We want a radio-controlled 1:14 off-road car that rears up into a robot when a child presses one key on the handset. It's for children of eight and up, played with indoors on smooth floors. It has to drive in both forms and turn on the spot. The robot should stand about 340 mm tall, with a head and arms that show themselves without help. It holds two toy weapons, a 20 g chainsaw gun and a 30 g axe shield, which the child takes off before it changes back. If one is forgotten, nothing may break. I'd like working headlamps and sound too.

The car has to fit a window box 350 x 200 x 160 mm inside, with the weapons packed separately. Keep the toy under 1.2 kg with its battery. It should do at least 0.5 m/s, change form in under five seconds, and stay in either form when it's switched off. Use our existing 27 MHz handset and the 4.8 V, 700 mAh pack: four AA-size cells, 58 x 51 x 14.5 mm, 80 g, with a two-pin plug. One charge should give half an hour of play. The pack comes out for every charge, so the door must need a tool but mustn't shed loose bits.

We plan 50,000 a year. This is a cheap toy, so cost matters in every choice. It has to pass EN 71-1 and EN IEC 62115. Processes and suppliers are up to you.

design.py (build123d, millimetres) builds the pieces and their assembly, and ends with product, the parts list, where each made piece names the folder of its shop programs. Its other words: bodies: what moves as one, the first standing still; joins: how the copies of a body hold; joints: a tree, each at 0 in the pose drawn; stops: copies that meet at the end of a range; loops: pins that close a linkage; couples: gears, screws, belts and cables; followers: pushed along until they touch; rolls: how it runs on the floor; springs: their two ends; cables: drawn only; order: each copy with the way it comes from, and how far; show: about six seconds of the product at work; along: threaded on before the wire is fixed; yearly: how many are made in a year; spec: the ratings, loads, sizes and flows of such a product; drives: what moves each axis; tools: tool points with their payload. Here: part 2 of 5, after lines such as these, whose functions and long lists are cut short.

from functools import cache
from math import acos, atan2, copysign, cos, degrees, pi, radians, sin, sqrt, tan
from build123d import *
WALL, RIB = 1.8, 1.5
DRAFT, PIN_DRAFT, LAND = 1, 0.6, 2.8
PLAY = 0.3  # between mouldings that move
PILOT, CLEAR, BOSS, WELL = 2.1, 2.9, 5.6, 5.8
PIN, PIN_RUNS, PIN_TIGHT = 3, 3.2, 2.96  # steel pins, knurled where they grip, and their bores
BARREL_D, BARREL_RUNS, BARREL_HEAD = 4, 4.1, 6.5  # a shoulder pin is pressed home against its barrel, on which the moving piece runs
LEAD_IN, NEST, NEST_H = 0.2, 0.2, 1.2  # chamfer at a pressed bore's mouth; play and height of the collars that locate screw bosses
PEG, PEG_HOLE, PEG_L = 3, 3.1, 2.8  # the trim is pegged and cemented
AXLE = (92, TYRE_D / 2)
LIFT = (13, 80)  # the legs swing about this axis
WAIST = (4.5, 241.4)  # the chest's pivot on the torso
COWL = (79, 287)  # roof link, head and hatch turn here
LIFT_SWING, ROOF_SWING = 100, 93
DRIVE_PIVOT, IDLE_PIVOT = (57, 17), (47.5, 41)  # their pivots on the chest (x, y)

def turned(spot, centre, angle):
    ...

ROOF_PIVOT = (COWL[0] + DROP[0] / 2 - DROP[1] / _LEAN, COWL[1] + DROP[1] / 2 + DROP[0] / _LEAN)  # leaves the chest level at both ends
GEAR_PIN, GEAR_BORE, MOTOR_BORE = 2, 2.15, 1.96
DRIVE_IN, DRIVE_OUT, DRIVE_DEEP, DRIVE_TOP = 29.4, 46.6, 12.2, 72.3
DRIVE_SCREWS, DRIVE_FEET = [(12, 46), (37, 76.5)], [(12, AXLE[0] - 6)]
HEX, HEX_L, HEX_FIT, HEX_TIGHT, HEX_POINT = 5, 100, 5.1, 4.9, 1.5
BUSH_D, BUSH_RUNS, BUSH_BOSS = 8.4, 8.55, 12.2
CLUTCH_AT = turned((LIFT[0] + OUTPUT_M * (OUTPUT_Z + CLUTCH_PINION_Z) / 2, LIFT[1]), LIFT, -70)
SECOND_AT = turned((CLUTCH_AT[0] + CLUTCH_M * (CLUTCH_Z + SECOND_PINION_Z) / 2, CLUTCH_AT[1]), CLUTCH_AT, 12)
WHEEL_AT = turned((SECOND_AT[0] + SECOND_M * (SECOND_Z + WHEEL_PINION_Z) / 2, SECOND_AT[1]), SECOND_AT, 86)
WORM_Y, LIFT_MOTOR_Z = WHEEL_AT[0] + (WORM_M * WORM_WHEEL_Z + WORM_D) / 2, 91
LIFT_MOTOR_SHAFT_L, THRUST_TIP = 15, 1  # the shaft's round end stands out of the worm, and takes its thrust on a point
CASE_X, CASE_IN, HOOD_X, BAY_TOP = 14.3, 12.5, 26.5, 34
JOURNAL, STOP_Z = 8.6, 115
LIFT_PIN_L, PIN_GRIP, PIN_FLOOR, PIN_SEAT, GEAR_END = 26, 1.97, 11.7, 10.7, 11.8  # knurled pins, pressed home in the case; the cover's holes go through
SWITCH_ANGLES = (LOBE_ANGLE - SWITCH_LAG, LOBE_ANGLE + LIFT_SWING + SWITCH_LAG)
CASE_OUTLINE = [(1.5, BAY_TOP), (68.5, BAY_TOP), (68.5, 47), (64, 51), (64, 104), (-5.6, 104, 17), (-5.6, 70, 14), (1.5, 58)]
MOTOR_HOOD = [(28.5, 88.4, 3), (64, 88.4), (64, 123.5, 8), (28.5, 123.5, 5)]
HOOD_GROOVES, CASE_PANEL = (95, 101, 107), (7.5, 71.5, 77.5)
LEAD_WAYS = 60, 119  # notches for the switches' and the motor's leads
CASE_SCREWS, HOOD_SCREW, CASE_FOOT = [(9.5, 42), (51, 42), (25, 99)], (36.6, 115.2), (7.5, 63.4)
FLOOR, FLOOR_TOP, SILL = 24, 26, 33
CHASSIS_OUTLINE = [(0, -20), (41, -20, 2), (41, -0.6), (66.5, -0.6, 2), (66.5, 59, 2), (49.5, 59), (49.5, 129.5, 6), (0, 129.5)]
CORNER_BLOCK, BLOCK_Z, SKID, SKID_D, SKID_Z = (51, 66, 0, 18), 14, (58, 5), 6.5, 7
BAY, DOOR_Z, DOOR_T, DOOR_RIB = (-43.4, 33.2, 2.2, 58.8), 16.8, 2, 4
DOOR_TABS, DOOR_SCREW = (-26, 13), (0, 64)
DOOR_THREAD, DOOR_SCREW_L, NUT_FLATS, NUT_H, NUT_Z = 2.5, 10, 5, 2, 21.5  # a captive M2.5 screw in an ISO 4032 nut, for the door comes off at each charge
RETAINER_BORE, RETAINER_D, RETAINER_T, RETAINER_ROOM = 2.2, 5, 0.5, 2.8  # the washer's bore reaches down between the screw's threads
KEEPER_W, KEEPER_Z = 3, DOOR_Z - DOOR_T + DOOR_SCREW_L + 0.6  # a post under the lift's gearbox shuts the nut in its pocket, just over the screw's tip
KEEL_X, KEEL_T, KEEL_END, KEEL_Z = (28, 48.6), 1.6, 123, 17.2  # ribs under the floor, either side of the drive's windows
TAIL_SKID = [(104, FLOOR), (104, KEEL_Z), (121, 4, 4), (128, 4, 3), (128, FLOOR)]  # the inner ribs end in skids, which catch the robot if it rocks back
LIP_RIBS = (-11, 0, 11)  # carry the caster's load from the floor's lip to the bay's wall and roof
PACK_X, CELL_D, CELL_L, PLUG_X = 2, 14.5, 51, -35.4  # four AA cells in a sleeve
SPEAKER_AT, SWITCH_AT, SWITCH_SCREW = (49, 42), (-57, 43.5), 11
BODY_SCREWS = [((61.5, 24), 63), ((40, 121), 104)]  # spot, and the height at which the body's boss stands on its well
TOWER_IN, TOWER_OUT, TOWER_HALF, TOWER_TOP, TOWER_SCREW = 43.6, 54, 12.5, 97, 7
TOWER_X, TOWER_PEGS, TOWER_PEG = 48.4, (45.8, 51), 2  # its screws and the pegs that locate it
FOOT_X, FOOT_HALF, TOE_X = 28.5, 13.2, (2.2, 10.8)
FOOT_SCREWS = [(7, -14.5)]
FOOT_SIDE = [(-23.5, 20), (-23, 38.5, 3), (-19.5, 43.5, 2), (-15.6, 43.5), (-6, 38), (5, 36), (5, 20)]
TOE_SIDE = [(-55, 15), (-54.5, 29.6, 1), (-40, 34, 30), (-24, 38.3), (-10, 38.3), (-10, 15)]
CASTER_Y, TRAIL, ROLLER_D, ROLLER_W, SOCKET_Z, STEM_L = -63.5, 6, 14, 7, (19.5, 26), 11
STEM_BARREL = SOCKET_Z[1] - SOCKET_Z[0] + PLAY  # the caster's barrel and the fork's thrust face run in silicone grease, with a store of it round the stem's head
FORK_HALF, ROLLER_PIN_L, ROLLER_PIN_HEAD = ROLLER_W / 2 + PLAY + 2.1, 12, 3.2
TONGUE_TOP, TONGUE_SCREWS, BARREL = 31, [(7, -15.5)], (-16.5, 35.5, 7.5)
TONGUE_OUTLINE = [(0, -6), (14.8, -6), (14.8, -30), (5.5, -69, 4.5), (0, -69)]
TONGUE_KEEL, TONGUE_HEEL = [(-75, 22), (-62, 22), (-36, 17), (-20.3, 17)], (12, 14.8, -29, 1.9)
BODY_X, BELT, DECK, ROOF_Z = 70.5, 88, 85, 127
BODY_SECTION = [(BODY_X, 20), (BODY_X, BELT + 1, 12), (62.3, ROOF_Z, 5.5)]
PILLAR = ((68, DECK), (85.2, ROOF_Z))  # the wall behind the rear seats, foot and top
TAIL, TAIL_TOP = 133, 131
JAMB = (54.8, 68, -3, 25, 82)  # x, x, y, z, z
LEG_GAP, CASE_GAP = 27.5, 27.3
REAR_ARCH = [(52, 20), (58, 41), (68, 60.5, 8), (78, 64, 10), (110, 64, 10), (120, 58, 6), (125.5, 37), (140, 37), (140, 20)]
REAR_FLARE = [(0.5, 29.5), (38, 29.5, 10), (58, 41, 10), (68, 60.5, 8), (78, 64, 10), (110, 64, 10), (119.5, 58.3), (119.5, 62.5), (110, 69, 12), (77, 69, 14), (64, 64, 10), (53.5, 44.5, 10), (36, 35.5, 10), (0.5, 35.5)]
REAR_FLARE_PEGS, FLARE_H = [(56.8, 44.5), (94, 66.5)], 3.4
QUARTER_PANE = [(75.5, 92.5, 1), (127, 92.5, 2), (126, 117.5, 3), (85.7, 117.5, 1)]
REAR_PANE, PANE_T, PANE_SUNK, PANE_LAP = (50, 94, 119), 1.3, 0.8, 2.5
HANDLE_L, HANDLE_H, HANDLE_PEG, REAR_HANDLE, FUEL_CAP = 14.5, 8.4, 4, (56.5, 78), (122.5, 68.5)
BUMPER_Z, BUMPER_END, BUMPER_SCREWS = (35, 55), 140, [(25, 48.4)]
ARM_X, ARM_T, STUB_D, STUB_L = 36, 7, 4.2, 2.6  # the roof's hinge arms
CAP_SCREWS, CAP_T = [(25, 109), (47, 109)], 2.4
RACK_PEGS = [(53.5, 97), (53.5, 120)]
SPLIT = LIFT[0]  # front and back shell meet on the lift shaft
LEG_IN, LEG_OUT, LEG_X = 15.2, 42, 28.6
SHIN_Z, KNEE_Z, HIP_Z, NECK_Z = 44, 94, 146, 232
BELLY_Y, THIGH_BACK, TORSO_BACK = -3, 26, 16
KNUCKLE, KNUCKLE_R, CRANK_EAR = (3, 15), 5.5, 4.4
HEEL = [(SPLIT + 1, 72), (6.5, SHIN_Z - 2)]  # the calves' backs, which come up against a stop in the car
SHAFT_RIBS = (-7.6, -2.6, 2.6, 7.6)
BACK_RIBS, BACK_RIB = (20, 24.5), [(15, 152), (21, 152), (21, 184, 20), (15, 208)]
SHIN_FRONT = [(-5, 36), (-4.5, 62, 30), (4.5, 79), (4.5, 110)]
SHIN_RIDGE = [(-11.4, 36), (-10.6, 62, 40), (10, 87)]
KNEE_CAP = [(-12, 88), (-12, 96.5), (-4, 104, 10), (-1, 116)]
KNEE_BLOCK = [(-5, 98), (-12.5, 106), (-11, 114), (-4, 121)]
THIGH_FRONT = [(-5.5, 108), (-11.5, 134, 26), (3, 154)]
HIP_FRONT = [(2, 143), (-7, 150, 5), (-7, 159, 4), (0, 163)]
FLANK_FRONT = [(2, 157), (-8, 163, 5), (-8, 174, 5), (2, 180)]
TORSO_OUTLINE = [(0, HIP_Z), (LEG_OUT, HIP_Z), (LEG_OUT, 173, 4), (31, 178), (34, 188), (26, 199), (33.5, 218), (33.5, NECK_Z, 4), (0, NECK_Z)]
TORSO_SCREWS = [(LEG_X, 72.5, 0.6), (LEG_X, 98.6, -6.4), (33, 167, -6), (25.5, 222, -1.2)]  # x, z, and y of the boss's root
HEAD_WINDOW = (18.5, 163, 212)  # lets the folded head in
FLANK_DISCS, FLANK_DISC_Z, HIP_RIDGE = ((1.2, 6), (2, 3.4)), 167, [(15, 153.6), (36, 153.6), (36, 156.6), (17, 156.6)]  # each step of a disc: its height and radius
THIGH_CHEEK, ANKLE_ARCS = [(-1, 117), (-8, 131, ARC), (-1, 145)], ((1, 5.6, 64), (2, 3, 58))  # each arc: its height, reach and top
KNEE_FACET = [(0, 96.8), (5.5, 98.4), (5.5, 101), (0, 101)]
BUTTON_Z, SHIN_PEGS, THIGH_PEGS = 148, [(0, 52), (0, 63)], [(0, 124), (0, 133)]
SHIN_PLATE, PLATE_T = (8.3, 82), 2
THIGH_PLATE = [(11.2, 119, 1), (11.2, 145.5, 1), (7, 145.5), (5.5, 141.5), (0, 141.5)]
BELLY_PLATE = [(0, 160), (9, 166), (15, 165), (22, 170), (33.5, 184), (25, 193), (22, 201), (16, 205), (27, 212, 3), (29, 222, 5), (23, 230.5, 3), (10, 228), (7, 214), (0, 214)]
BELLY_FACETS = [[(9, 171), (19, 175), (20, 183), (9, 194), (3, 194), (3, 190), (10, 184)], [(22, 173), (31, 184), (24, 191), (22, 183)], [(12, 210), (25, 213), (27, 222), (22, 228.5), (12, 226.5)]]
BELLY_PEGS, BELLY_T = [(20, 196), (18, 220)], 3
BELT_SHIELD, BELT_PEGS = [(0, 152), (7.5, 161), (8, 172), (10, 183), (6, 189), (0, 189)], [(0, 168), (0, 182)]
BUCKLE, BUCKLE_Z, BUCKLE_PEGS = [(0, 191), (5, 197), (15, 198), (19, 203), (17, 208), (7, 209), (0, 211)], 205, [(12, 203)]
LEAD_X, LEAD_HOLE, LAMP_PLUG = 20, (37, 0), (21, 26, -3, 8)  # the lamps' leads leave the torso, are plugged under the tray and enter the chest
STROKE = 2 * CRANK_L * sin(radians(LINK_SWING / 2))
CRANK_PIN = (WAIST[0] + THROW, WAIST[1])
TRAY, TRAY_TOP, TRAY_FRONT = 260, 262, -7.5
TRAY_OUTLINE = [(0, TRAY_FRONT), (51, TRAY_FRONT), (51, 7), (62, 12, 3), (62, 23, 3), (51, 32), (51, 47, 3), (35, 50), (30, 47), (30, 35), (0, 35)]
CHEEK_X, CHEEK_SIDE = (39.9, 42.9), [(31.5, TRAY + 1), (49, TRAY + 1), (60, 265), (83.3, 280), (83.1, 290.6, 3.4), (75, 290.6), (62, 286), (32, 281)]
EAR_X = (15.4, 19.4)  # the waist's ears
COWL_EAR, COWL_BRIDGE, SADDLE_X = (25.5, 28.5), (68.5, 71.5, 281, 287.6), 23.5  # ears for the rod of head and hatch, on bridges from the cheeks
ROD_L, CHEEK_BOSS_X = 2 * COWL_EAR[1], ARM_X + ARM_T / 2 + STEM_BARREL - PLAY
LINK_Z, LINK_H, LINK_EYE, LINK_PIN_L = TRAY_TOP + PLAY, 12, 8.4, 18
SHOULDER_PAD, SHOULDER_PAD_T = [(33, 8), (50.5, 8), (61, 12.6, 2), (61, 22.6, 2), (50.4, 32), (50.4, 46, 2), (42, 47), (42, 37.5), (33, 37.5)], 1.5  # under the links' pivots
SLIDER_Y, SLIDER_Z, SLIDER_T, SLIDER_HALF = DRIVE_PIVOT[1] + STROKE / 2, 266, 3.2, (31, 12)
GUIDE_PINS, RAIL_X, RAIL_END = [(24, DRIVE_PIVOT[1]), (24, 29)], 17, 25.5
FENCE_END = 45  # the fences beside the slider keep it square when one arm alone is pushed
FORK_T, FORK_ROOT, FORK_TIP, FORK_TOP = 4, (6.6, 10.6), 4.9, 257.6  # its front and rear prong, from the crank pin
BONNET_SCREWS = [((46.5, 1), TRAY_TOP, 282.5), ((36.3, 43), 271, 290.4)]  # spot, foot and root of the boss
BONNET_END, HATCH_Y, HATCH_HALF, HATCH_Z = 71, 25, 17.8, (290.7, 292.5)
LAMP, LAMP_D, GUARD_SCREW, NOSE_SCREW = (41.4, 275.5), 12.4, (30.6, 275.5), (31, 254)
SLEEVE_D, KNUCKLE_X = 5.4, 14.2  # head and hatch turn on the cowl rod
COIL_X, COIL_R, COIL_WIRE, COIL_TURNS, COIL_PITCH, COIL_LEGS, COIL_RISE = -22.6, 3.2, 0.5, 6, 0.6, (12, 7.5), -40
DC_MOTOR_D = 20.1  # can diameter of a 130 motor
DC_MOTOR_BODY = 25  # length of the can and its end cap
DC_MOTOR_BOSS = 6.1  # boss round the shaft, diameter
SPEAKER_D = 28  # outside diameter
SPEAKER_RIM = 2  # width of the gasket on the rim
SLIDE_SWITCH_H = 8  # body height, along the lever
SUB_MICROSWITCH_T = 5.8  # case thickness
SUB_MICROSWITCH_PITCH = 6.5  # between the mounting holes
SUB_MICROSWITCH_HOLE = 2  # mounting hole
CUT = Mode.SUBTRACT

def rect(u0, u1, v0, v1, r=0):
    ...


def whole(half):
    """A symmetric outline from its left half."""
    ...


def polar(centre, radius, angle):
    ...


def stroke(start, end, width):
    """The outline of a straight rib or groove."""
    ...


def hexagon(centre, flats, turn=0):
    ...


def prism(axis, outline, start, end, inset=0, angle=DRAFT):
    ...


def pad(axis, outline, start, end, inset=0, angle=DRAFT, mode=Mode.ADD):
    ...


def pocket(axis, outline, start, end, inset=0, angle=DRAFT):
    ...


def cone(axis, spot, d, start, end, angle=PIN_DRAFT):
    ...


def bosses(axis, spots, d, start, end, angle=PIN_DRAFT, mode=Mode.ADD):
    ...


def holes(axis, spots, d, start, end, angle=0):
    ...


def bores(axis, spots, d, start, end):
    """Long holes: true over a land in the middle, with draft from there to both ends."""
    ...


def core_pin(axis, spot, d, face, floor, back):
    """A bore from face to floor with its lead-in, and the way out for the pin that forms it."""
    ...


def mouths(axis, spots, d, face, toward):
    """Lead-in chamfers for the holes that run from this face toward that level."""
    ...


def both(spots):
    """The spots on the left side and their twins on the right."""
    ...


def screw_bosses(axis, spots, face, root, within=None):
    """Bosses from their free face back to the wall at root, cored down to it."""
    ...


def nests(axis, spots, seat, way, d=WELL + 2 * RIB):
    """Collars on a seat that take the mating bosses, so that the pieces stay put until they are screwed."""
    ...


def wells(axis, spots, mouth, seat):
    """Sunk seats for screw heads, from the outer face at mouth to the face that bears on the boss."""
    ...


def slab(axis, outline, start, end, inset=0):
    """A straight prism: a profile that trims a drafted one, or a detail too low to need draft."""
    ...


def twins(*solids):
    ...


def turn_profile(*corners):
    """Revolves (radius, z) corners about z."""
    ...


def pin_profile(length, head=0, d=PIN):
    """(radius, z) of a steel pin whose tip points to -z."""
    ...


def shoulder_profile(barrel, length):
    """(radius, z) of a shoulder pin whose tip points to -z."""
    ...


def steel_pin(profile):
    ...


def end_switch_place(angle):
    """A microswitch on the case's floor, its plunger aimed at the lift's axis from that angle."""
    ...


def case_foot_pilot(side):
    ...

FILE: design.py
def lift_half(side):
    """Half of the lift's gearbox; the split lies through the motor and the worm."""
    floor, deep = side * CASE_IN, side * (HOOD_X - WALL)
    rib = lambda y0, y1, z0, z1, end: prism("x", rect(y0, y1, z0, z1), 0, end + side * 0.5, angle=-PIN_DRAFT)
    pad("x", CASE_OUTLINE, 0, side * CASE_X)
    pad("x", MOTOR_HOOD, 0, side * HOOD_X)
    pad("x", rect(THIGH_BACK - 0.14, THIGH_BACK + 4, STOP_Z - 1.2, STOP_Z + 1.2), 0, side * (HOOD_X - 3), angle=PIN_DRAFT)  # stops the upright legs
    heel = [turned([a + (b - a) * share for a, b in zip(*HEEL)], LIFT, LIFT_SWING) for share in (0.8, 0.88)]
    pad("x", [*heel, *[(y, MOTOR_HOOD[0][1] + 1) for y, _ in heel[::-1]]], side * (CASE_X - 1), side * (LEG_IN + 2.4), angle=PIN_DRAFT)  # stops the folded legs
    pad("x", across(DOOR_SCREW[1], KEEPER_W / 2, KEEPER_Z, BAY_TOP + 1), 0, side * WALL)  # keeps the door's nut
    half, z0, z1 = CASE_PANEL
    pad("x", rect(CASE_OUTLINE[5][0] - 0.6, -3, z0, z1), 0, side * half)
    add([slab("x", rect(32, 60, z, z + 1.2), side * HOOD_X, side * (HOOD_X - 0.4)) for z in HOOD_GROOVES], mode=CUT)
    pocket("x", CASE_OUTLINE, 0, floor, WALL)
    pocket("x", MOTOR_HOOD, 0, deep, WALL)
    top = LIFT_MOTOR_Z + DC_MOTOR_BODY + 0.2
    add([rib(39.6, 63, z, z + 1.3, deep) for z in (LIFT_MOTOR_Z + 5, LIFT_MOTOR_Z + 16)] + [rib(43, 60, top, top + 1.3, deep)])
    add(rib(WORM_Y - 6, 63, LIFT_MOTOR_Z - 2, LIFT_MOTOR_Z - 0.1, deep))  # carries the motor's boss
    add(cone("z", (0, WORM_Y), DC_MOTOR_D + 0.1, LIFT_MOTOR_Z, top - 0.1, 0) & slab("x", rect(30, 70, 80, 130), -7.65, 7.65), mode=CUT)
    holes("z", [(0, WORM_Y)], DC_MOTOR_BOSS + 0.1, LIFT_MOTOR_Z - 3, LIFT_MOTOR_Z)
    add(slab("x", rect(WORM_Y - 9.5, WORM_Y + 9.5, top - 0.1, top + 2), 0, side * 3.4), mode=CUT)  # the motor's terminals
    x, y = CASE_FOOT
    pad("x", rect(y - 2.6, y + 3.8, BAY_TOP + 1, BAY_TOP + 8), side * (x - 2.6), floor + side * 0.5, angle=-PIN_DRAFT)
    pocket("x", rect(y - 0.8, y + 3.2, BAY_TOP + WALL, BAY_TOP + 6.4), side * CASE_X, side * (x + 2.6))
    add(case_foot_pilot(side), mode=CUT)
    for z in LEAD_WAYS:
        add(slab("x", rect(58, 65, z - 2.2, z + 2.2), 0, side * 2.4), mode=CUT)
    holes("x", [LIFT], JOURNAL + 0.2, 0, side * (CASE_X + 1))


def make_lift_case():
    with BuildPart() as case:
        lift_half(-1)
        y, z = CASE_SCREWS[2]
        pad("x", rect(y - 2.2, y + 2.2, z + 1.6, z + 3.8), 0, -CASE_IN - 0.5, angle=-PIN_DRAFT)  # ties its boss to the wall
        tip = LIFT_MOTOR_Z - LIFT_MOTOR_SHAFT_L - 0.05
        pad("x", rect(WORM_Y - 2.5, 62, tip - 2, tip), 2.5, -CASE_IN - 0.5, angle=-PIN_DRAFT)  # takes the worm's thrust, across the seam
        pad("x", rect(61, 63, tip - 2, tip), 0, -CASE_IN - 0.5, angle=-PIN_DRAFT)
        screw_bosses("x", CASE_SCREWS, 0, -CASE_IN)
        screw_bosses("x", [HOOD_SCREW], -5, WALL - HOOD_X)
        for spot, face, d, bore in ((CLUTCH_AT, -6.2, 6.6, PIN_RUNS), (SECOND_AT, 2.3, 5, PIN_GRIP), (WHEEL_AT, -1.8, 5, PIN_GRIP)):
            bosses("x", [spot], d, face, -CASE_IN - 0.5, -PIN_DRAFT)
            holes("x", [spot], bore, face, -PIN_FLOOR if bore == PIN_GRIP else -CASE_IN - 0.8)
            mouths("x", [spot], bore, face, -CASE_IN)
        for angle in SWITCH_ANGLES:
            seat = slab("z", rect(-5.5, 5.5, -1.4, 4.5), -0.6, 0)
            pegs = [cone("z", (side * SUB_MICROSWITCH_PITCH / 2, 0), SUB_MICROSWITCH_HOLE - 0.1, -0.6, SUB_MICROSWITCH_T - 0.4, PIN_DRAFT) for side in (1, -1)]
            add([end_switch_place(angle) * solid for solid in (seat, *pegs)])
    return case.part


def make_lift_cover():
    with BuildPart() as cover:
        lift_half(1)
        wells("x", CASE_SCREWS, CASE_X, 0)
        wells("x", [HOOD_SCREW], HOOD_X, -5)
        nests("x", CASE_SCREWS[:2], 0, -1)
        nests("x", [HOOD_SCREW], -5, -1)
        holes("x", [CLUTCH_AT], BARREL_D + 0.2, 0, CASE_X + 1)
        for spot, face in ((SECOND_AT, PIN_SEAT), (WHEEL_AT, GEAR_END + PLAY)):
            bosses("x", [spot], 4.6, CASE_IN + 0.5, face)
            holes("x", [spot], GEAR_PIN + 0.05, face, CASE_X + 1)
        add(slab("x", across(LIFT[0] + JOURNAL - 1, 2, LIFT[1] - 0.5, LIFT[1] + 0.5), CASE_X, CASE_X - 0.4), mode=CUT)  # timing mark
    return cover.part


# ---------------------------------------------------------------- chassis


def door_slots():
    return [slab("y", rect(x - 5.2, x + 5.2, DOOR_Z - DOOR_T - 0.1, DOOR_Z + 0.1), -60, BAY[2] + WALL + 0.3) for x in DOOR_TABS]


def tower_screws():
    return both([(TOWER_X, LIFT[0] + way * TOWER_SCREW) for way in (1, -1)])


def foot_screws():
    return [(side * FOOT_X + x, y) for side in (1, -1) for x, y in both(FOOT_SCREWS)]


def switch_screws():
    return [(SWITCH_AT[0], SWITCH_AT[1] + way * SWITCH_SCREW) for way in (1, -1)]


def make_chassis():
    outline, bay, block = whole(CHASSIS_OUTLINE), rect(*BAY, 2.5), rect(*CORNER_BLOCK, 1)
    with BuildPart() as chassis:
        add(slab("z", outline, FLOOR, FLOOR_TOP))
        add(twins(*[prism("z", rect(64.8, 66.5, *run), FLOOR_TOP, SILL + 2) for run in ((1.5, 17), (31, 56))], prism("z", rect(47.7, 49.5, BAY[3] - 2.5, KEEL_END), FLOOR_TOP, AXLE[1] - 2.4)))
        pad("z", rect(-43, 43, 127.8, 129.5), FLOOR_TOP, SILL + 2)
        # battery bay
        pad("z", bay, FLOOR_TOP, BAY_TOP)
        pad("z", bay, FLOOR, DOOR_Z)
        pad("z", rect(BAY[0] + 3, BAY[1] - 3, BAY[2], BAY[2] + WALL), FLOOR, DOOR_Z - DOOR_T - 2, angle=PIN_DRAFT)
        pocket("z", bay, DOOR_Z - DOOR_T - 2.2, BAY_TOP - WALL, WALL - 0.1, PIN_DRAFT)
        pad("z", rect(PLUG_X + 6.2, PLUG_X + 7.8, BAY[2] + 12, BAY[3] - 1), BAY_TOP - 1, DOOR_Z + 1, angle=PIN_DRAFT)
        holes("z", [(PLUG_X, BAY[3] - 7)], 5, BAY_TOP - 3, BAY_TOP + 1)
        add(door_slots(), mode=CUT)
        bosses("z", [DOOR_SCREW], RETAINER_D + 3.2, FLOOR, DOOR_Z)
        holes("z", [DOOR_SCREW], RETAINER_D + 0.4, DOOR_Z, DOOR_Z + RETAINER_ROOM)
        holes("z", [DOOR_SCREW], CLEAR, DOOR_Z, NUT_Z)
        pocket("z", hexagon(DOOR_SCREW, NUT_FLATS - 0.08, 30), NUT_Z, FLOOR_TOP, angle=-DRAFT)
        # ribs under the lip, and gussets over it
        front = CHASSIS_OUTLINE[0][1]
        under, over = [(front, FLOOR), (front, 20), (-12, KEEL_Z), (BAY[2] + 1, KEEL_Z), (BAY[2] + 1, FLOOR)], [(-5.6, FLOOR_TOP), (-5.6, 29), (0, BAY_TOP - 0.4), (BAY[2] + 1, BAY_TOP - 0.4), (BAY[2] + 1, FLOOR_TOP)]
        for side, start, end in ((under, FLOOR, KEEL_Z - 1), (over, FLOOR_TOP, BAY_TOP)):
            add([prism("z", across(x, KEEL_T / 2, side[0][0], BAY[2] + 1), start, end) & slab("x", side, -20, 20) for x in LIP_RIBS])
        # ribs that carry the rear axle's load to the bay
        add(twins(*[prism("z", across(x, KEEL_T / 2, BAY[3] - 1, KEEL_END), FLOOR, KEEL_Z, angle=PIN_DRAFT) for x in KEEL_X]))
        add(twins(prism("z", across(KEEL_X[0], 1.2, TAIL_SKID[0][0], TAIL_SKID[-1][0]), FLOOR, 3, angle=PIN_DRAFT) & slab("x", TAIL_SKID, 0, 50)))
        add([prism("z", rect(*run, BAY[3] - KEEL_T - 0.05, BAY[3] - 0.05), FLOOR, KEEL_Z, angle=PIN_DRAFT) for run in ((BAY[1] - 1.6, KEEL_X[1] + 12), (-KEEL_X[1] - 12, BAY[0] + 1.6))])
        # corner blocks with their skids; the towers' screws lie beside them
        add(twins(prism("z", block, FLOOR, BLOCK_Z)))
        add(twins(prism("z", block, FLOOR_TOP, BLOCK_Z + WALL, WALL) - slab("z", rect(0, TOWER_OUT - 1.2, -5, 30), 0, 40)), mode=CUT)
        bosses("z", both([SKID]), SKID_D, BLOCK_Z + 0.5, SKID_Z, 2)
        holes("z", both([SKID]), SKID_D - 3.2, BLOCK_Z + 2, SKID_Z + WALL, 2)
        # wells and holes for what stands on it
        add(twins(prism("z", across(CASE_FOOT[0], 3.2, BAY[3] - 1, BAY[3] + 2), FLOOR_TOP, BAY_TOP)))
        wells("z", both([CASE_FOOT]), FLOOR, BAY_TOP)
        for spot, seat in BODY_SCREWS:
            wells("z", both([spot]), FLOOR, seat)
            nests("z", both([spot]), seat, 1)
        nests("z", foot_screws() + both(TONGUE_SCREWS), FLOOR_TOP, 1, BOSS + 2.2)
        bosses("z", both([(x, LIFT[0]) for x in TOWER_PEGS]), TOWER_PEG, FLOOR_TOP, FLOOR_TOP + 1.6, 3)
        add(twins(prism("z", rect(CASE_X + NEST / 2, CASE_X + 1.5, 30, 54), BAY_TOP, BAY_TOP + NEST_H, angle=5)))  # fences of the lift's gearbox
        holes("z", tower_screws() + foot_screws() + both(TONGUE_SCREWS) + both(DRIVE_FEET), CLEAR, FLOOR - 1, FLOOR_TOP)
        add(twins(slab("z", rect(DRIVE_IN - 0.2, DRIVE_OUT + 0.2, AXLE[0] - DRIVE_DEEP - 0.2, AXLE[0] + DRIVE_DEEP + 0.2), FLOOR, FLOOR_TOP)), mode=CUT)
        # speaker seat and grille
        bosses("z", [SPEAKER_AT], SPEAKER_D + 2.6, FLOOR_TOP, FLOOR_TOP + 2.8, 0)
        holes("z", [SPEAKER_AT], SPEAKER_D + 0.2, FLOOR_TOP + 1, FLOOR_TOP + 3)
        holes("z", [SPEAKER_AT], SPEAKER_D - 2 * SPEAKER_RIM, FLOOR_TOP, FLOOR_TOP + 3)
        holes("z", [SPEAKER_AT] + [polar(SPEAKER_AT, r, 360 * k / n) for r, n in ((4.8, 6), (9.6, 12)) for k in range(n)], 3, FLOOR, FLOOR_TOP)
        # power switch
        x, y = SWITCH_AT
        add(slab("z", rect(x - 5, x + 5, y - 7.9, y + 7.9), FLOOR_TOP, FLOOR_TOP + 2.5) - slab("z", rect(x - 3.55, x + 3.55, y - 6.45, y + 6.45), FLOOR, SILL))
        add(slab("z", rect(x - 2, x + 2, y - 4.5, y + 4.5), FLOOR, FLOOR_TOP), mode=CUT)
        screw_bosses("z", switch_screws(), FLOOR_TOP + SLIDE_SWITCH_H, FLOOR_TOP)
    return chassis.part


def make_battery_door():
    """Ribs run round its edge, and from the screw to the tabs."""
    (x, y), (x0, x1, y0, y1), face = DOOR_SCREW, BAY, DOOR_Z - DOOR_T
    outline = [(x0, y0 + WALL + 0.2, 2.5), (x1, y0 + WALL + 0.2, 2.5), (x1, y1, 2.5), (x + 8, y1), (x + 5, y + 5, 4), (x - 5, y + 5, 4), (x - 8, y1), (x0, y1, 2.5)]
    with BuildPart() as door:
        pad("z", outline, DOOR_Z, face - DOOR_RIB)
        pocket("z", outline, face, face - DOOR_RIB, RIB + 0.2, -DRAFT)
        pad("z", rect(x - 9, x + 9, y1 - 0.2 - RIB, y1), face, face - DOOR_RIB)
        for start, tab in zip((x - 6.5, x + 6.5), DOOR_TABS):
            pad("z", [(start - 0.8, y1 - 0.5), (start + 0.8, y1 - 0.5), (tab + 0.8, y0 + 3), (tab - 0.8, y0 + 3)], face, face - DOOR_RIB)
            add(slab("z", rect(tab - 5, tab + 5, y0 - 0.4, y0 + 3, 1), face, DOOR_Z))
        holes("z", [DOOR_SCREW], CLEAR, face, DOOR_Z)
    return door.part


def make_switch_clamp():
    with BuildPart() as clamp:
        add(slab("z", rect(-4, 4, -SWITCH_SCREW - 3.5, SWITCH_SCREW + 3.5, 3), 0, WALL))
        add(slab("z", rect(-1.5, 1.5, -6, 6), 0, WALL), mode=CUT)
        holes("z", [(0, SWITCH_SCREW), (0, -SWITCH_SCREW)], CLEAR, 0, WALL)
    return clamp.part


def tower_pilots():
    return [cone("z", (TOWER_X, way * TOWER_SCREW), PILOT, FLOOR_TOP - 40, FLOOR_TOP + 9, 0) for way in (1, -1)] + [cone("z", (x, 0), TOWER_PEG + 0.1, FLOOR_TOP - 40, FLOOR_TOP + WALL, 0) for x in TOWER_PEGS]


def make_tower():
    """Carries an end of the lift shaft; the same piece stands on both sides."""
    outline = [(-TOWER_HALF, FLOOR_TOP), (TOWER_HALF, FLOOR_TOP), (TOWER_HALF, TOWER_TOP, 6), (-TOWER_HALF, TOWER_TOP, 6)]
    floor = TOWER_OUT - WALL
    with BuildPart() as tower:
        pad("x", outline, TOWER_IN, TOWER_OUT, angle=PIN_DRAFT)
        pocket("x", outline, TOWER_IN, floor, WALL, PIN_DRAFT)
        bosses("x", [(0, LIFT[1])], BUSH_BOSS, LEG_OUT + PLAY, floor + 0.5, -PIN_DRAFT)  # its face centres the legs
        for end in (LEG_OUT, TOWER_OUT):
            holes("x", [(0, LIFT[1])], BUSH_RUNS, (LEG_OUT + HEX_L / 2) / 2, end, -PIN_DRAFT)
        mouths("x", [(0, LIFT[1])], BUSH_RUNS + 0.2, TOWER_OUT, 0)
        pad("x", rect(-0.8, 0.8, FLOOR_TOP + 1, LIFT[1] - 5.2), TOWER_IN + 2, floor + 0.5, angle=-PIN_DRAFT)
        for way in (1, -1):
            pad("x", across(way * TOWER_SCREW, BOSS / 2, FLOOR_TOP + 1, FLOOR_TOP + 8), TOWER_X - 2.6, floor + 0.5, angle=-PIN_DRAFT)
        add(tower_pilots(), mode=CUT)
    return tower.part


def make_foot():
    plan = rect(-FOOT_HALF, FOOT_HALF, -23, -3, 3)
    toe = [(TOE_X[0], -17), (TOE_X[1], -17), (TOE_X[1], -52), (TOE_X[1] - 2, -55), (TOE_X[0] + 2, -55), (TOE_X[0], -52)]
    instep = lambda w: prism("z", plan, FLOOR_TOP - 2 * w, 46, w) & slab("x", FOOT_SIDE, -20, 20, w)
    toes = lambda w: twins(prism("z", toe, FLOOR - w, 46, w) & slab("x", TOE_SIDE, -20, 20, w))
    with BuildPart() as foot:
        add([instep(0), *toes(0)])
        add([instep(WALL), *toes(WALL)], mode=CUT)
        add(slab("z", rect(-20, 20, -20.3, 0), FLOOR - 1, FLOOR_TOP), mode=CUT)  # sits on the chassis
        screw_bosses("z", both(FOOT_SCREWS), FLOOR_TOP, 40.6, within=instep(0.5))
        nails = slab("x", TOE_SIDE, -20, 20, -1) - slab("x", TOE_SIDE, -20, 20, 0.6)
        add(twins(slab("z", rect(TOE_X[0] + 1.8, TOE_X[1] - 1.8, -50, -39), 28, 40) & nails), mode=CUT)
    return foot.part


def make_caster_tongue():
    outline, (y, z, r) = whole(TONGUE_OUTLINE), BARREL
    arch = [(y - r, 15), (y + r, 15), (y + r - 0.5, z + r, r - 0.7), (y - r + 0.5, z + r, r - 0.7)]
    barrel = lambda w, half, foot: prism("z", rect(-half, half, y - 12, y + 12), foot, 46, max(w, 0)) & slab("x", arch, -20, 20, w)
    with BuildPart() as tongue:
        pad("z", outline, FLOOR_TOP, TONGUE_TOP)
        add(prism("z", outline, TONGUE_TOP, FLOOR_TOP + WALL, WALL) - prism("z", rect(-10, 10, -75, CASTER_Y + 5), FLOOR_TOP, SILL), mode=CUT)
        end, low = TONGUE_KEEL[-1]
        keel = prism("z", outline, FLOOR_TOP, low) - (prism("z", outline, FLOOR_TOP, low, WALL + 0.3, -DRAFT) & prism("z", rect(-20, 20, CASTER_Y + 1, 0), low, FLOOR_TOP))
        add(keel & slab("x", [*TONGUE_KEEL, (end + 0.15, FLOOR_TOP + 1), (-75, FLOOR_TOP + 1)], -20, 20))
        add(twins(prism("z", rect(*TONGUE_HEEL), FLOOR_TOP, TONGUE_TOP)))  # its heels bear close to the bay's wall
        for y0, y1, x0, x1 in ((-26, -42, 13.5, -10.6), (-42, -57, 10.6, -7)):  # lattice
            add(twins(slab("z", [(x0, y0), (x0, y0 - 1.6), (x1, y1 - 1.6), (x1, y1)], FLOOR_TOP + 1, TONGUE_TOP - 0.3)))
        add(slab("z", rect(-0.7, 0.7, CASTER_Y + 3, y - r + 1), FLOOR_TOP + 1, TONGUE_TOP - 0.6))
        add([barrel(0, 14.6, FLOOR_TOP + 1), barrel(-0.7, 6, FLOOR_TOP + 1)])
        add([prism("z", rect(-6.8, 6.8, y + at - 0.8, y + at + 0.8), z, 46) & slab("x", arch, -20, 20, -1.4) for at in (-4.6, 0, 4.6)])  # ribs along its hoop
        add(barrel(WALL, 14.6, FLOOR_TOP), mode=CUT)
        screw_bosses("z", both(TONGUE_SCREWS), FLOOR_TOP, z + r - WALL - 0.2, within=barrel(0.5, 14.6, FLOOR))
        bosses("z", [(0, CASTER_Y)], 7.6, FLOOR_TOP, SOCKET_Z[0])
        holes("z", [(0, CASTER_Y)], BARREL_HEAD + 0.8, TONGUE_TOP, SOCKET_Z[1], DRAFT)
        holes("z", [(0, CASTER_Y)], BARREL_RUNS, SOCKET_Z[0], SOCKET_Z[1])
        mouths("z", [(0, CASTER_Y)], BARREL_RUNS, SOCKET_Z[1], 0)
    return tongue.part


def roller_pin_hole():
    return cone("x", (-TRAIL, ROLLER_D / 2), GEAR_PIN - 0.06, -40, 7, 0)

def make_caster_fork():
    top, gap = ROLLER_D + 0.6, ROLLER_W / 2 + PLAY
    cheek = [(4, top + 2), (4, top - 2), (2 - TRAIL, 3.4, 3), (-TRAIL - 4, 3.4, 3), (-TRAIL - 4, top + 2)]
    with BuildPart() as fork:
        pad("z", rect(-FORK_HALF, FORK_HALF, -TRAIL - 4, 4), top, top + 2)
        add(twins(prism("z", rect(gap, FORK_HALF, -TRAIL - 4, 4), top, 0, angle=PIN_DRAFT) & slab("x", cheek, 0, 10)))
        bosses("z", [(0, 0)], 7, top + 2, SOCKET_Z[0])
        holes("z", [(0, 0)], PIN_TIGHT, top, SOCKET_Z[0])
        mouths("z", [(0, 0)], PIN_TIGHT, SOCKET_Z[0], top)
        add(roller_pin_hole(), mode=CUT)
    return fork.part


def make_caster_roller():
    r, w = ROLLER_D / 2, ROLLER_W / 2
    side = [(GEAR_BORE / 2, w), (2.5, w), (2.6, 1), (r - 2, 1), (r - 1.9, w), (r - 0.1, w, 1.2)]
    with BuildPart() as roller:
        turn_profile(*side, (r, 0), *[(u, -v, *rest) for u, v, *rest in side[::-1]])
    return roller.part


def make_short_pin():
    return steel_pin(shoulder_profile(STEM_BARREL, STEM_L))


def make_roller_pin():
    return steel_pin(pin_profile(ROLLER_PIN_L, ROLLER_PIN_HEAD, GEAR_PIN))


# ---------------------------------------------------------------- rear body


def section(half, w=0):
    """A body's cross-section, drawn in by w, as a long bar along y."""
    return slab("y", whole(half), -150, 160, w)


@cache
def rear_shape(w):
    """The rear body's outside (w = 0), or what lies w inside it; the room inside has draft."""
    half = BODY_SECTION if w < WALL else [(BODY_X + 0.2, 10), (BODY_X - 0.6, *BODY_SECTION[1][1:]), BODY_SECTION[2]]
    side = [(-0.6, 5), (0.3, DECK), PILLAR[0], (PILLAR[1][0] + 2, ROOF_Z + 5), (TAIL_TOP, ROOF_Z + 5), (TAIL + 0.4, 5)]
    solid = (section(half, w) & slab("x", side, -80, 80, w)).solid()
    tail = solid.faces().sort_by(Axis.Y)[-1]
    return solid.fillet(4.5 - w, tail.edges().sort_by(Axis.Z)[1:])


def skin(shape, outer, inner):
    return shape(outer) - shape(inner)


def rear_side_cuts():
    """What the left slide forms: the window and the holes for the trim."""
    pegs = REAR_FLARE_PEGS + [FUEL_CAP] + [(REAR_HANDLE[0] + way * HANDLE_PEG, REAR_HANDLE[1]) for way in (1, -1)]
    return [slab("x", QUARTER_PANE, 60, 110, PANE_LAP)] + [cone("x", spot, PEG_HOLE, BODY_X - 3.2, 110, 0) for spot in pegs]


def rear_tail_cuts():
    x, z0, z1 = REAR_PANE
    return [slab("y", rect(-x, x, z0, z1, 4), TAIL_TOP - 2.2, 180, PANE_LAP)] + [cone("y", spot, CLEAR, TAIL - 2.8, 180, 0) for spot in both(BUMPER_SCREWS)]


def quarter_pane(outer, gap=0.1):
    return (section(BODY_SECTION, outer) - section(BODY_SECTION, PANE_SUNK)) & slab("x", QUARTER_PANE, 50, 80, gap)


def rear_pane(outer, gap=0.1):
    x, z0, z1 = REAR_PANE
    return skin(rear_shape, outer, PANE_SUNK) & slab("y", rect(-x, x, z0, z1, 4), 120, 140, gap)


def make_rear_body():
    x0, x1, front, z0, z1 = JAMB
    pillar_y = lambda z: PILLAR[0][0] + (z - DECK) * (PILLAR[1][0] - PILLAR[0][0]) / (ROOF_Z - DECK)
    (y, z), edge = ROOF_PIVOT, ARM_T / 2 + 0.4
    with BuildPart() as body:
        add(rear_shape(0) & slab("z", rect(-80, 80, -10, 150), SILL, 140))
        add(twins(prism("z", rect(x0, x1, front, 4), z0, z1), prism("z", rect(BODY_X - 1.7, BODY_X, 0.3, 71), DECK, BELT)))
        add([rear_shape(WALL), *twins(prism("z", rect(x0 - 2, x1, front, 8), z0 - 1, z1 - WALL, WALL))], mode=CUT)
        add(twins(prism("z", rect(x1 - 4, x1 + 1, -1.1, 8), z0 - 1, SILL)), mode=CUT)
        add(slab("x", REAR_ARCH, -80, 80), mode=CUT)
        # the deck is open for legs, towers and gearbox
        pocket("z", whole([(x0 + 0.3, -8), (x0 + 0.3, LEG_GAP), (CASE_GAP, LEG_GAP), (CASE_GAP, PILLAR[0][0] + 0.1)]), z0 - 2, DECK + 3, angle=-PIN_DRAFT / 2 - 0.25)
        gusset = [(37, DECK - 1), (37, DECK + 2), (57, DECK + 2), (57.5, 107), (pillar_y(123) + 0.8, 123), (PILLAR[0][0] + 0.8, DECK - 1)]
        add(twins(prism("z", rect(CASE_GAP + 0.6, CASE_GAP + 2.7, 30, 90), DECK - 1, ROOF_Z, angle=PIN_DRAFT) & slab("x", gusset, 20, 40)))
        # stepped slots for the hinge arms, and the notched ribs that carry their stubs
        slot = [(ARM_X - edge, pillar_y(87)), (ARM_X + edge, pillar_y(87)), (ARM_X + edge, pillar_y(103)), (52, pillar_y(103)), (52, pillar_y(115)),
                (ARM_X + edge, pillar_y(115)), (ARM_X + edge, PILLAR[1][0] + 2), (ARM_X - edge, PILLAR[1][0] + 2)]
        add(twins(prism("z", slot, DECK - 3, ROOF_Z + 1, angle=-PIN_DRAFT)), mode=CUT)
        seat = z - STUB_D / 2 - 0.1
        notch = slab("x", rect(y - STUB_D / 2 - 0.1, y + STUB_D / 2 + 0.1, seat - 5, z + STUB_D / 2 + 0.1, STUB_D / 2), 20, 50)
        inner, outer = [prism("z", rect(x, x + 1.6, y - 6, y + 6), seat, ROOF_Z - 1, angle=-PIN_DRAFT) for x in (ARM_X - edge - 1.6, ARM_X + edge)]
        add(twins(inner, outer - notch))
        screw_bosses("z", both(CAP_SCREWS), seat, ROOF_Z - WALL)
        for (spot, foot), root in zip(BODY_SCREWS, (DECK - WALL, ROOF_Z - WALL)):
            screw_bosses("z", both([spot]), foot, root)
        holes("z", both(RACK_PEGS), PEG_HOLE, ROOF_Z - 3, ROOF_Z + 1)
        # windows, rubbing strip, door seam, steps in the roof, fuel flap and tail lamps
        add([*twins(quarter_pane(-1, 0), *rear_side_cuts()), rear_pane(-1, 0), *rear_tail_cuts()], mode=CUT)
        add(twins(prism("x", [(1.5, 43), (46, 43), (53, 55), (1.5, 55)], BODY_X - 0.2, BODY_X + 0.8, angle=45)))
        add(twins(slab("x", rect(70.5, 71.5, 64, BELT - 2), BODY_X - 0.4, BODY_X + 1), slab("z", rect(42, 49, 80, 95, 1), ROOF_Z - 0.6, ROOF_Z + 1)), mode=CUT)
        add(slab("x", rect(114, 127.5, 73, 84, 2), BODY_X - 0.2, BODY_X + 0.5))
        add(twins(prism("y", rect(54, 64, 60, 84, 2), TAIL - 1.6, TAIL + 0.8, angle=20)))
    return body.part


def make_quarter_pane_left():
    with BuildPart() as pane:
        add(quarter_pane(PANE_SUNK - PANE_T))
    return pane.part


def make_rear_pane():
    with BuildPart() as pane:
        add(rear_pane(PANE_SUNK - PANE_T))
    return pane.part


def make_rear_flare_left():
    with BuildPart() as flare:
        pad("x", REAR_FLARE, BODY_X, BODY_X + FLARE_H, angle=12)
        bosses("x", REAR_FLARE_PEGS, PEG, BODY_X, BODY_X - PEG_L, 0)
    return flare.part


def make_rear_bumper():
    plan = [(-73, 100), (73, 100), (73, BUMPER_END, 7), (-73, BUMPER_END, 7)]
    side = [(110, BUMPER_Z[0] - 2), (128, BUMPER_Z[0] - 2), (150, 52), (150, 70), (110, 70)]
    shape = lambda w: prism("y", rect(-73, 73, *BUMPER_Z, 2), 121 - w, 145, w) & slab("z", plan, 20, 70, w) & slab("x", side, -80, 80, w)
    with BuildPart() as bumper:
        add(shape(0) - shape(WALL))
        add([slab("z", whole([(BODY_X + 0.5, 100), (BODY_X + 0.1, TAIL + 0.1, 3)]), 20, 70), slab("x", [(115, 20), (127.5, 20), (121.5, 58), (115, 58)], -80, 80)], mode=CUT)
        bosses("y", both(BUMPER_SCREWS), BOSS + 0.2, TAIL - 0.35, BUMPER_END - 0.2, -PIN_DRAFT)
        pad("y", rect(-32, 32, 44.6, 52.4, 1.5), BUMPER_END - 0.3, BUMPER_END + 0.7, angle=20)  # number plate
        holes("y", both(BUMPER_SCREWS), PILOT, TAIL - 1, BUMPER_END - 0.6, PIN_DRAFT)
    return bumper.part


def make_handle():
    with BuildPart() as handle:
        pad("z", rect(-HANDLE_L / 2, HANDLE_L / 2, -HANDLE_H / 2, HANDLE_H / 2, 1.5), 0, 1.8, angle=10)
        pocket("z", rect(-5.6, 5.6, -2.8, 2.8, 1.2), 1.8, 1.1, angle=20)
        pad("z", rect(-6.2, 6.2, -1.2, 1.2, 1), 1, 3, angle=10)
        bosses("z", both([(HANDLE_PEG, 0)]), PEG, 0, -WALL, 0)
    return handle.part


def make_fuel_cap():
    with BuildPart() as cap:
        turn_profile((0, -WALL), (PEG / 2, -WALL), (PEG / 2, 0), (4.4, 0), (4.2, 2.2, 0.8), (0, 2.4))
        pad("z", rect(-3.2, 3.2, -0.7, 0.7), 2, 3.2, angle=5)
    return cap.part


def make_hinge_cap():
    """Closes the notches under the stubs of both hinge arms."""
    y, edge = ROOF_PIVOT[0], ARM_T / 2 + 0.4
    with BuildPart() as cap:
        add(slab("z", rect(-52, 52, y + 6.8, y + 15, 2), -CAP_T, 0))
        add(twins(slab("z", rect(ARM_X + edge, ARM_X + edge + 6, y - 5, y + 9, 1), -CAP_T, 0)))
        holes("z", both(CAP_SCREWS), CLEAR, -CAP_T, 0)
    return cap.part


def make_roof_rack():
    rails = whole([(0, 125.5), (56.5, 125.5, 4), (56.5, 91), (50.5, 91), (50.5, 120.5, 1.5), (0, 120.5)])
    with BuildPart() as rack:
        pad("z", rails, ROOF_Z, ROOF_Z + 2.8, angle=12)
        add(twins(prism("z", rect(49, 56, 116.5, 125, 2.5), ROOF_Z, ROOF_Z + 4.2, angle=15)))
        bosses("z", both(RACK_PEGS), PEG, ROOF_Z, ROOF_Z - WALL, 0)
    return rack.part


# ---------------------------------------------------------------- legs and torso


def behind(front, w=0):
    """All that lies behind a front line, drawn in by w."""
    return slab("x", [*front, (60, front[-1][1]), (60, front[0][1])], -50, 50, w)


def relief(outline, front, w):
    """One hollow form of the front shell: its outside, or with w its room."""
    deep = prism("y", outline, SPLIT + w / 2, front + w if isinstance(front, (int, float)) else -16, w)
    return deep if isinstance(front, (int, float)) else deep & behind(front, w)


def across(centre, half, z0, z1, r=0):
    return rect(centre - half, centre + half, z0, z1, r)


def torso_forms(w):
    knuckle = prism("y", rect(*KNUCKLE, NECK_Z - 8, WAIST[1] + KNUCKLE_R), SPLIT + w / 2, -5, w) & behind([(BELLY_Y, 220), (BELLY_Y, 233), (WAIST[0] - KNUCKLE_R, 237), (WAIST[0] - KNUCKLE_R, WAIST[1] + KNUCKLE_R + 0.1, 5), (20, WAIST[1] + KNUCKLE_R + 0.1), (20, 260)], w)
    left = [relief(rect(LEG_IN, LEG_OUT, SHIN_Z, 104), SHIN_FRONT, w),
            relief(across(LEG_X, SHIN_PLATE[0], SHIN_Z, SHIN_PLATE[1]), SHIN_RIDGE, w),
            relief(rect(LEG_IN, LEG_OUT, KNEE_Z, 112), KNEE_CAP, w),
            relief(whole_about(LEG_X, [(0, 100), (8.5, 105), (8.5, 118), (0, 118)]), KNEE_BLOCK, w),
            relief(rect(LEG_IN, LEG_OUT, 99, HIP_Z + 8), BELLY_Y + 1, w),
            relief(across(LEG_X, 11.4, 112.5, HIP_Z + 2), THIGH_FRONT, w),
            relief(rect(35, LEG_OUT, HIP_Z + 1, 162), HIP_FRONT, w),
            relief(rect(27, 39, 159, 175), FLANK_FRONT, w),
            knuckle]
    return [relief(whole(TORSO_OUTLINE), BELLY_Y, w), *twins(*left)]


def whole_about(centre, half):
    return [(centre + u, *rest) for u, *rest in whole(half)]


def shaft_ribs(start, end):
    """Ribs that share the lift shaft's torque with the legs' walls."""
    return twins(*[prism("y", across(LEG_X + x, 0.8, LIFT[1] - 6, LIFT[1] + 7), start, end, angle=-PIN_DRAFT) for x in SHAFT_RIBS])


def shaft_notch():
    return slab("x", hexagon(LIFT, HEX_FIT), -50, 50)


def waist_bore():
    return cone("x", WAIST, PIN_RUNS, 1, 70, 0)


def top_notches(end):
    """Room for the slider's fork, and the way for the lamps' leads."""
    fork = prism("y", across(0, KNUCKLE[0] - 0.4, NECK_Z - 3, NECK_Z + 1), SPLIT, end)
    return [fork, slab("y", across(LEAD_X, 1.5, NECK_Z - 3, NECK_Z + 1), SPLIT, SPLIT - 3)]


def armour_pegs():
    return both([(LEG_X + x, z) for x, z in SHIN_PEGS + THIGH_PEGS] + BELLY_PEGS)


def make_torso_front():
    with BuildPart() as torso:
        add(torso_forms(0))
        add(twins(prism("y", rect(LEG_OUT - 1.2, LEG_OUT + 0.9, 103, 118), SPLIT, -2) & slab("x", rect(-1, 25, 102.9, 118.1, 7), 0, 50),  # knee discs
                  prism("y", hexagon((LEG_X, BUTTON_Z), 10.6), 0, -7.8, angle=4), cone("y", (LEG_X, BUTTON_Z), 7, -7, -9.2, 20)))
        add(twins(*[prism("y", rect(27 - high, 39 + high, FLANK_DISC_Z - 7, FLANK_DISC_Z + 7), BELLY_Y + 1, -12) & cone("x", (BELLY_Y + 1, FLANK_DISC_Z), 2 * r, 20, 45, 0) for high, r in FLANK_DISCS],
                  *[prism("y", across(LEG_X, SHIN_PLATE[0] + high, SHIN_Z + 0.4, top), -3, -14) & slab("x", rect(-4.7 - reach, 4, 30, top - 0.4, reach), 0, 50) & behind(SHIN_RIDGE, 0.4)
                    for high, reach, top in ANKLE_ARCS],
                  prism("y", across(LEG_X, 12.6, 112, 150), -1, -12) & slab("x", THIGH_CHEEK, 0, 50), prism("y", HIP_RIDGE, BELLY_Y + 0.5, BELLY_Y - 1.6, angle=20),
                  prism("y", whole_about(LEG_X, KNEE_FACET), 0, -16) & behind(KNEE_CAP, -1)))
        add([*torso_forms(WALL), *twins(cone("y", (LEG_X, BUTTON_Z), 7, 1, -5.8, 8))], mode=CUT)
        add(slab("x", [*HEEL, (SPLIT + 1, SHIN_Z - 2)], -50, 50), mode=CUT)  # the calves pass under the deck
        shin = behind(SHIN_FRONT, 0.8).fuse(*twins(relief(across(LEG_X, SHIN_PLATE[0], SHIN_Z, SHIN_PLATE[1]), SHIN_RIDGE, 0.8)))
        add([rib & shin for rib in shaft_ribs(SPLIT, 0)])
        for (x, z, root), front in zip(TORSO_SCREWS, (SHIN_RIDGE, KNEE_CAP, FLANK_FRONT, None)):
            screw_bosses("y", both([(x, z)]), SPLIT, root, within=front and behind(front, 0.6))
        add(top_notches(SPLIT - 12), mode=CUT)
        holes("y", armour_pegs(), PEG_HOLE, 0, -16)
        add([shaft_notch(), *twins(waist_bore())], mode=CUT)
    return torso.part


def crank_bore():
    return cone("x", CRANK_PIN, PIN_TIGHT, -KNUCKLE[0] - 5, 70, 0)


def make_torso_back():
    x, z0, z1 = HEAD_WINDOW
    thigh = [(0, 60), (SPLIT, LIFT[1] - 12.7), (THIGH_BACK, LIFT[1] - 12.7, 12), (THIGH_BACK, 140, 8), (TORSO_BACK, 156), (0, 156)]
    with BuildPart() as back:
        for w, mode in ((0, Mode.ADD), (WALL, CUT)):
            add([prism("y", whole(TORSO_OUTLINE), SPLIT - w / 2, TORSO_BACK - w, w),
                 prism("y", rect(-LEG_X, LEG_X, HIP_Z, 158), SPLIT - w / 2, 30, w) & slab("x", thigh, -50, 50, w),  # the seat ties the thighs together
                 *twins(prism("y", rect(LEG_IN, LEG_OUT, LIFT[1] - 12.7, 158), SPLIT - w / 2, 30, w) & slab("x", thigh, 0, 50, w))], mode=mode)
        y, z = CRANK_PIN
        ear = [(SPLIT, NECK_Z - 6), (TORSO_BACK, NECK_Z - 6), (y + 3.4, z - 3), (y + 3.4, z + 3.3, 3.2), (SPLIT, z + 3.5)]
        add(twins(prism("y", rect(KNUCKLE[0], KNUCKLE[0] + CRANK_EAR, NECK_Z - 8, z + 5), SPLIT, y + 5) & slab("x", ear, 0, 10)))
        add([rib & slab("x", thigh, -50, 50, 0.8) for rib in shaft_ribs(SPLIT, 30)])
        add(slab("y", rect(-x, x, z0, z1, 4), SPLIT, TORSO_BACK), mode=CUT)
        add(twins(*[prism("y", across(at, RIB / 2, 153, 210), 15, 23) & slab("x", BACK_RIB, 0, 50) for at in BACK_RIBS]))
        for x, z, _ in TORSO_SCREWS:
            mouth = THIGH_BACK if z < HIP_Z else TORSO_BACK
            add([cone("y", spot, WELL + 2 * RIB, SPLIT, mouth - 1, -PIN_DRAFT) & slab("x", thigh if z < HIP_Z else rect(0, 30, 150, 240), -50, 50, 0.8) for spot in both([(x, z)])])
            holes("y", both([(x, z)]), WELL, SPLIT + WALL, mouth + 1, -PIN_DRAFT)
            holes("y", both([(x, z)]), CLEAR, SPLIT, SPLIT + WALL)
        nests("y", both([(x, z) for x, z, _ in TORSO_SCREWS[1:]]), SPLIT, -1)
        add([shaft_notch(), crank_bore(), *top_notches(TORSO_BACK + 1)], mode=CUT)
    return back.part


def armour(outline, front, pegs):
    """A curved plate that lies on a front line, with its pegs."""
    add((prism("y", outline, SPLIT, -18) & behind(front, -PLATE_T)) - behind(front))
    add([(cone("y", spot, PEG, SPLIT, -18, 0) & behind(front, -0.5)) - behind(front, WALL) for spot in pegs])


def make_shin_plate():
    half, top = SHIN_PLATE
    with BuildPart() as plate:
        armour(across(0, half, SHIN_Z, top - 2), SHIN_RIDGE, SHIN_PEGS)
        add(slab("y", across(0, half - 3, SHIN_Z + 4, top + 2), SPLIT, -18) - behind(SHIN_RIDGE, 0.5 - PLATE_T), mode=CUT)
    return plate.part


def make_thigh_plate():
    with BuildPart() as plate:
        armour(whole([(0, THIGH_PLATE[0][1]), *THIGH_PLATE]), THIGH_FRONT, THIGH_PEGS)
        seam = [(-0.5, 143), (0.5, 143), (0.5, 130), (-4, 129), (-4, 118), (-5, 118), (-5, 129.8), (-0.5, 130.8)]
        add(slab("y", seam, SPLIT, -18) - behind(THIGH_FRONT, 0.4 - PLATE_T), mode=CUT)
    return plate.part


def make_belly_plate():
    face = BELLY_Y - BELLY_T
    with BuildPart() as belly:
        pad("y", whole(BELLY_PLATE), BELLY_Y, face, angle=15)
        add(twins(*[prism("y", facet, face, face - 1.4, angle=30) - slab("y", whole(BELT_SHIELD), 0, -12, -0.2) - slab("y", whole(BUCKLE), 0, -12, -0.2) for facet in BELLY_FACETS]))
        add(twins(*[slab("y", stroke((12, z + 1.5), (16.5, z), 0.6), face - 1, face - 2) for z in (176.6, 178.6)]), mode=CUT)  # chevrons
        bosses("y", both(BELLY_PEGS), PEG, BELLY_Y, BELLY_Y + WALL, 0)
        holes("y", BELT_PEGS + both(BUCKLE_PEGS), PEG_HOLE, BELLY_Y, face)
    return belly.part


def make_belt_shield():
    face = BELLY_Y - BELLY_T
    with BuildPart() as shield:
        pad("y", whole(BELT_SHIELD), face, face - 3, angle=20)
        pad("y", whole([(0, 160), (4.6, 165), (5, 187.5), (0, 187.5)]), face - 3, face - 4.2, angle=30)
        bosses("y", BELT_PEGS, PEG, face, face + PEG_L, 0)
    return shield.part


def make_buckle():
    face, spot = BELLY_Y - BELLY_T, [(0, BUCKLE_Z)]
    with BuildPart() as buckle:
        pad("y", whole(BUCKLE), face, face - 3, angle=20)
        bosses("y", spot, 14.5, face, face - 8.5, 10)
        holes("y", spot, 10.5, face, face - 6, 10)
        add(cone("y", spot[0], 9, face - 8.5, face - 7.8, 0) - cone("y", spot[0], 6.6, face - 8.5, face - 7.8, -20), mode=CUT)
        bosses("y", both(BUCKLE_PEGS), 6, face - 2.5, face - 4.2, 25)
        bosses("y", both(BUCKLE_PEGS), PEG, face, face + PEG_L, 0)
    return buckle.part


# ---------------------------------------------------------------- chest


def frame_side_bores():
    return [core_pin("x", WAIST, PIN_TIGHT, EAR_X[1], EAR_X[0] - 0.3, 110), core_pin("x", COWL, PIN_TIGHT, COWL_EAR[1], COWL_EAR[0] - 0.3, CHEEK_X[0])
            + core_pin("x", COWL, BARREL_RUNS, CHEEK_BOSS_X, CHEEK_X[0] - 0.3, 110)]


def cowl_ears():
    """They carry the rod of head and hatch. The hatch lies in their saddles until the rod is in; its spring's fixed leg bears under the tab."""
    (y, z), (y0, y1, z0, z1), (x0, x1) = COWL, COWL_BRIDGE, COWL_EAR
    side = [(y0 - 1, z0), (y + 1, z0), (y + 3.3, z - 3), (y + 3.3, z + 3.3, 3), (y - 4, z + 3.3), (y1, z1 + 1.5), (y0 - 1, z1 + 1.5)]
    ear = prism("z", rect(x0, x1, y0, y + 4), z0, z + 4, angle=PIN_DRAFT) & slab("x", side, 20, 30)
    saddle = prism("z", rect(SADDLE_X, x0 + 1, y0, y), z0, z) - cone("x", COWL, SLEEVE_D + 0.1, 20, 30, 0)
    boss = prism("z", rect(CHEEK_X[0] + 1, CHEEK_BOSS_X, y - 4.6, 90), z - 5, 295, angle=PIN_DRAFT) & slab("x", CHEEK_SIDE, 30, 50)
    pads = [slab("z", rect(*spot), TRAY, top) & slab("x", CHEEK_SIDE, 30, 50)  # let the core out from under bridge and boss
            for spot, top in (((CHEEK_X[0], CHEEK_X[0] + 1, y0, y1), z0), ((CHEEK_X[1] - 1, CHEEK_X[1], y - 4.6, 90), z - 5))]
    on_leg = lambda along: turned((y - along, z + COIL_R + COIL_WIRE / 2), COWL, -COIL_RISE)
    tab = prism("z", rect(-SADDLE_X - 1, -HATCH_HALF - 1.2, y0, y1 + 1), z0, z1 + 1.5) & slab("x", [on_leg(12), on_leg(4), (y1 + 3, z1 + 2), (y0 - 2, z1 + 2)], -30, 0)
    return [*twins(prism("z", rect(x0 + 1, CHEEK_X[0] + 1, y0, y1), z0, z1), ear, saddle, boss, *pads), tab, slab("z", rect(-SADDLE_X - 1, -SADDLE_X, y0, y1 + 1), z0, z)]


def frame_front_bores():
    return [cone("y", spot, d, -50, TRAY_FRONT + 2.2, 0) for spots, d in (([GUARD_SCREW, NOSE_SCREW], CLEAR), ([LAMP], 3.1)) for spot in both(spots)]


def make_chest_frame():
    y, z = WAIST
    front = lambda z0, z1, x0, x1: slab("x", [(TRAY_FRONT, z0), (TRAY_FRONT + 2, z0), (TRAY_FRONT + 1.7, z1), (TRAY_FRONT, z1)], x0, x1) & prism("z", rect(x0, x1, -12, 0), z0, z1)
    ear = [(y - 6.5, TRAY + 1), (y - 4.5, z - 4.5, 4), (y + 4.5, z - 4.5, 4), (y + 6.5, TRAY + 1)]
    with BuildPart() as frame:
        add(slab("z", whole(TRAY_OUTLINE), TRAY, TRAY_TOP))
        add([front(TRAY_TOP, 281, -48, 48), *twins(front(TRAY, 249, NOSE_SCREW[0] - 5, NOSE_SCREW[0] + 5))])
        add(twins(prism("z", rect(*CHEEK_X, 20, 90), TRAY, 295, angle=PIN_DRAFT) & slab("x", CHEEK_SIDE, 30, 50),
                  prism("z", rect(*EAR_X, -10, 20), TRAY + 1, z - 6, angle=PIN_DRAFT) & slab("x", ear, 10, 30),
                  prism("z", rect(SLIDER_HALF[0] + PLAY, SLIDER_HALF[0] + 2, TRAY_FRONT + 1, FENCE_END), TRAY_TOP - 0.5, SLIDER_Z - PLAY)))
        add(twins(prism("z", SHOULDER_PAD, TRAY, TRAY - SHOULDER_PAD_T)))
        add(cowl_ears())
        links, guides, head = both([DRIVE_PIVOT, IDLE_PIVOT]), both(GUIDE_PINS), SLIDER_Z + SLIDER_T + PLAY
        for pins, seat, top, tip in ((links, LINK_Z, LINK_Z, LINK_Z + LINK_H + PLAY - LINK_PIN_L), (guides, head - STEM_BARREL, SLIDER_Z, head - STEM_L)):
            bosses("z", pins, 6.6, TRAY_TOP, top)
            bosses("z", pins, 6.4, TRAY, tip)
            bores("z", pins, PIN_TIGHT, tip, seat)
            mouths("z", pins, PIN_TIGHT, seat, tip)
        holes("z", guides, BARREL_D + 0.02, head - STEM_BARREL, SLIDER_Z, -PIN_DRAFT)
        add(slab("z", across(0, FORK_T / 2 + PLAY, CRANK_PIN[0] - STROKE - FORK_ROOT[0] - PLAY, CRANK_PIN[0] + FORK_ROOT[1] + PLAY), TRAY, TRAY_TOP), mode=CUT)  # the slider's fork
        holes("z", both([BONNET_SCREWS[0][0]]) + [LEAD_HOLE], CLEAR, TRAY, TRAY_TOP)
        wells("z", both([BONNET_SCREWS[1][0]]), TRAY, BONNET_SCREWS[1][1])
        nests("z", both([BONNET_SCREWS[1][0]]), BONNET_SCREWS[1][1], 1)
        add(twins(*frame_side_bores()) + frame_front_bores(), mode=CUT)
    return frame.part


def fork_slot():
    return prism("x", across(CRANK_PIN[0], PIN_RUNS / 2, WAIST[1] - 6, FORK_TOP), -FORK_T / 2 - 0.2, 70, angle=-PIN_DRAFT)
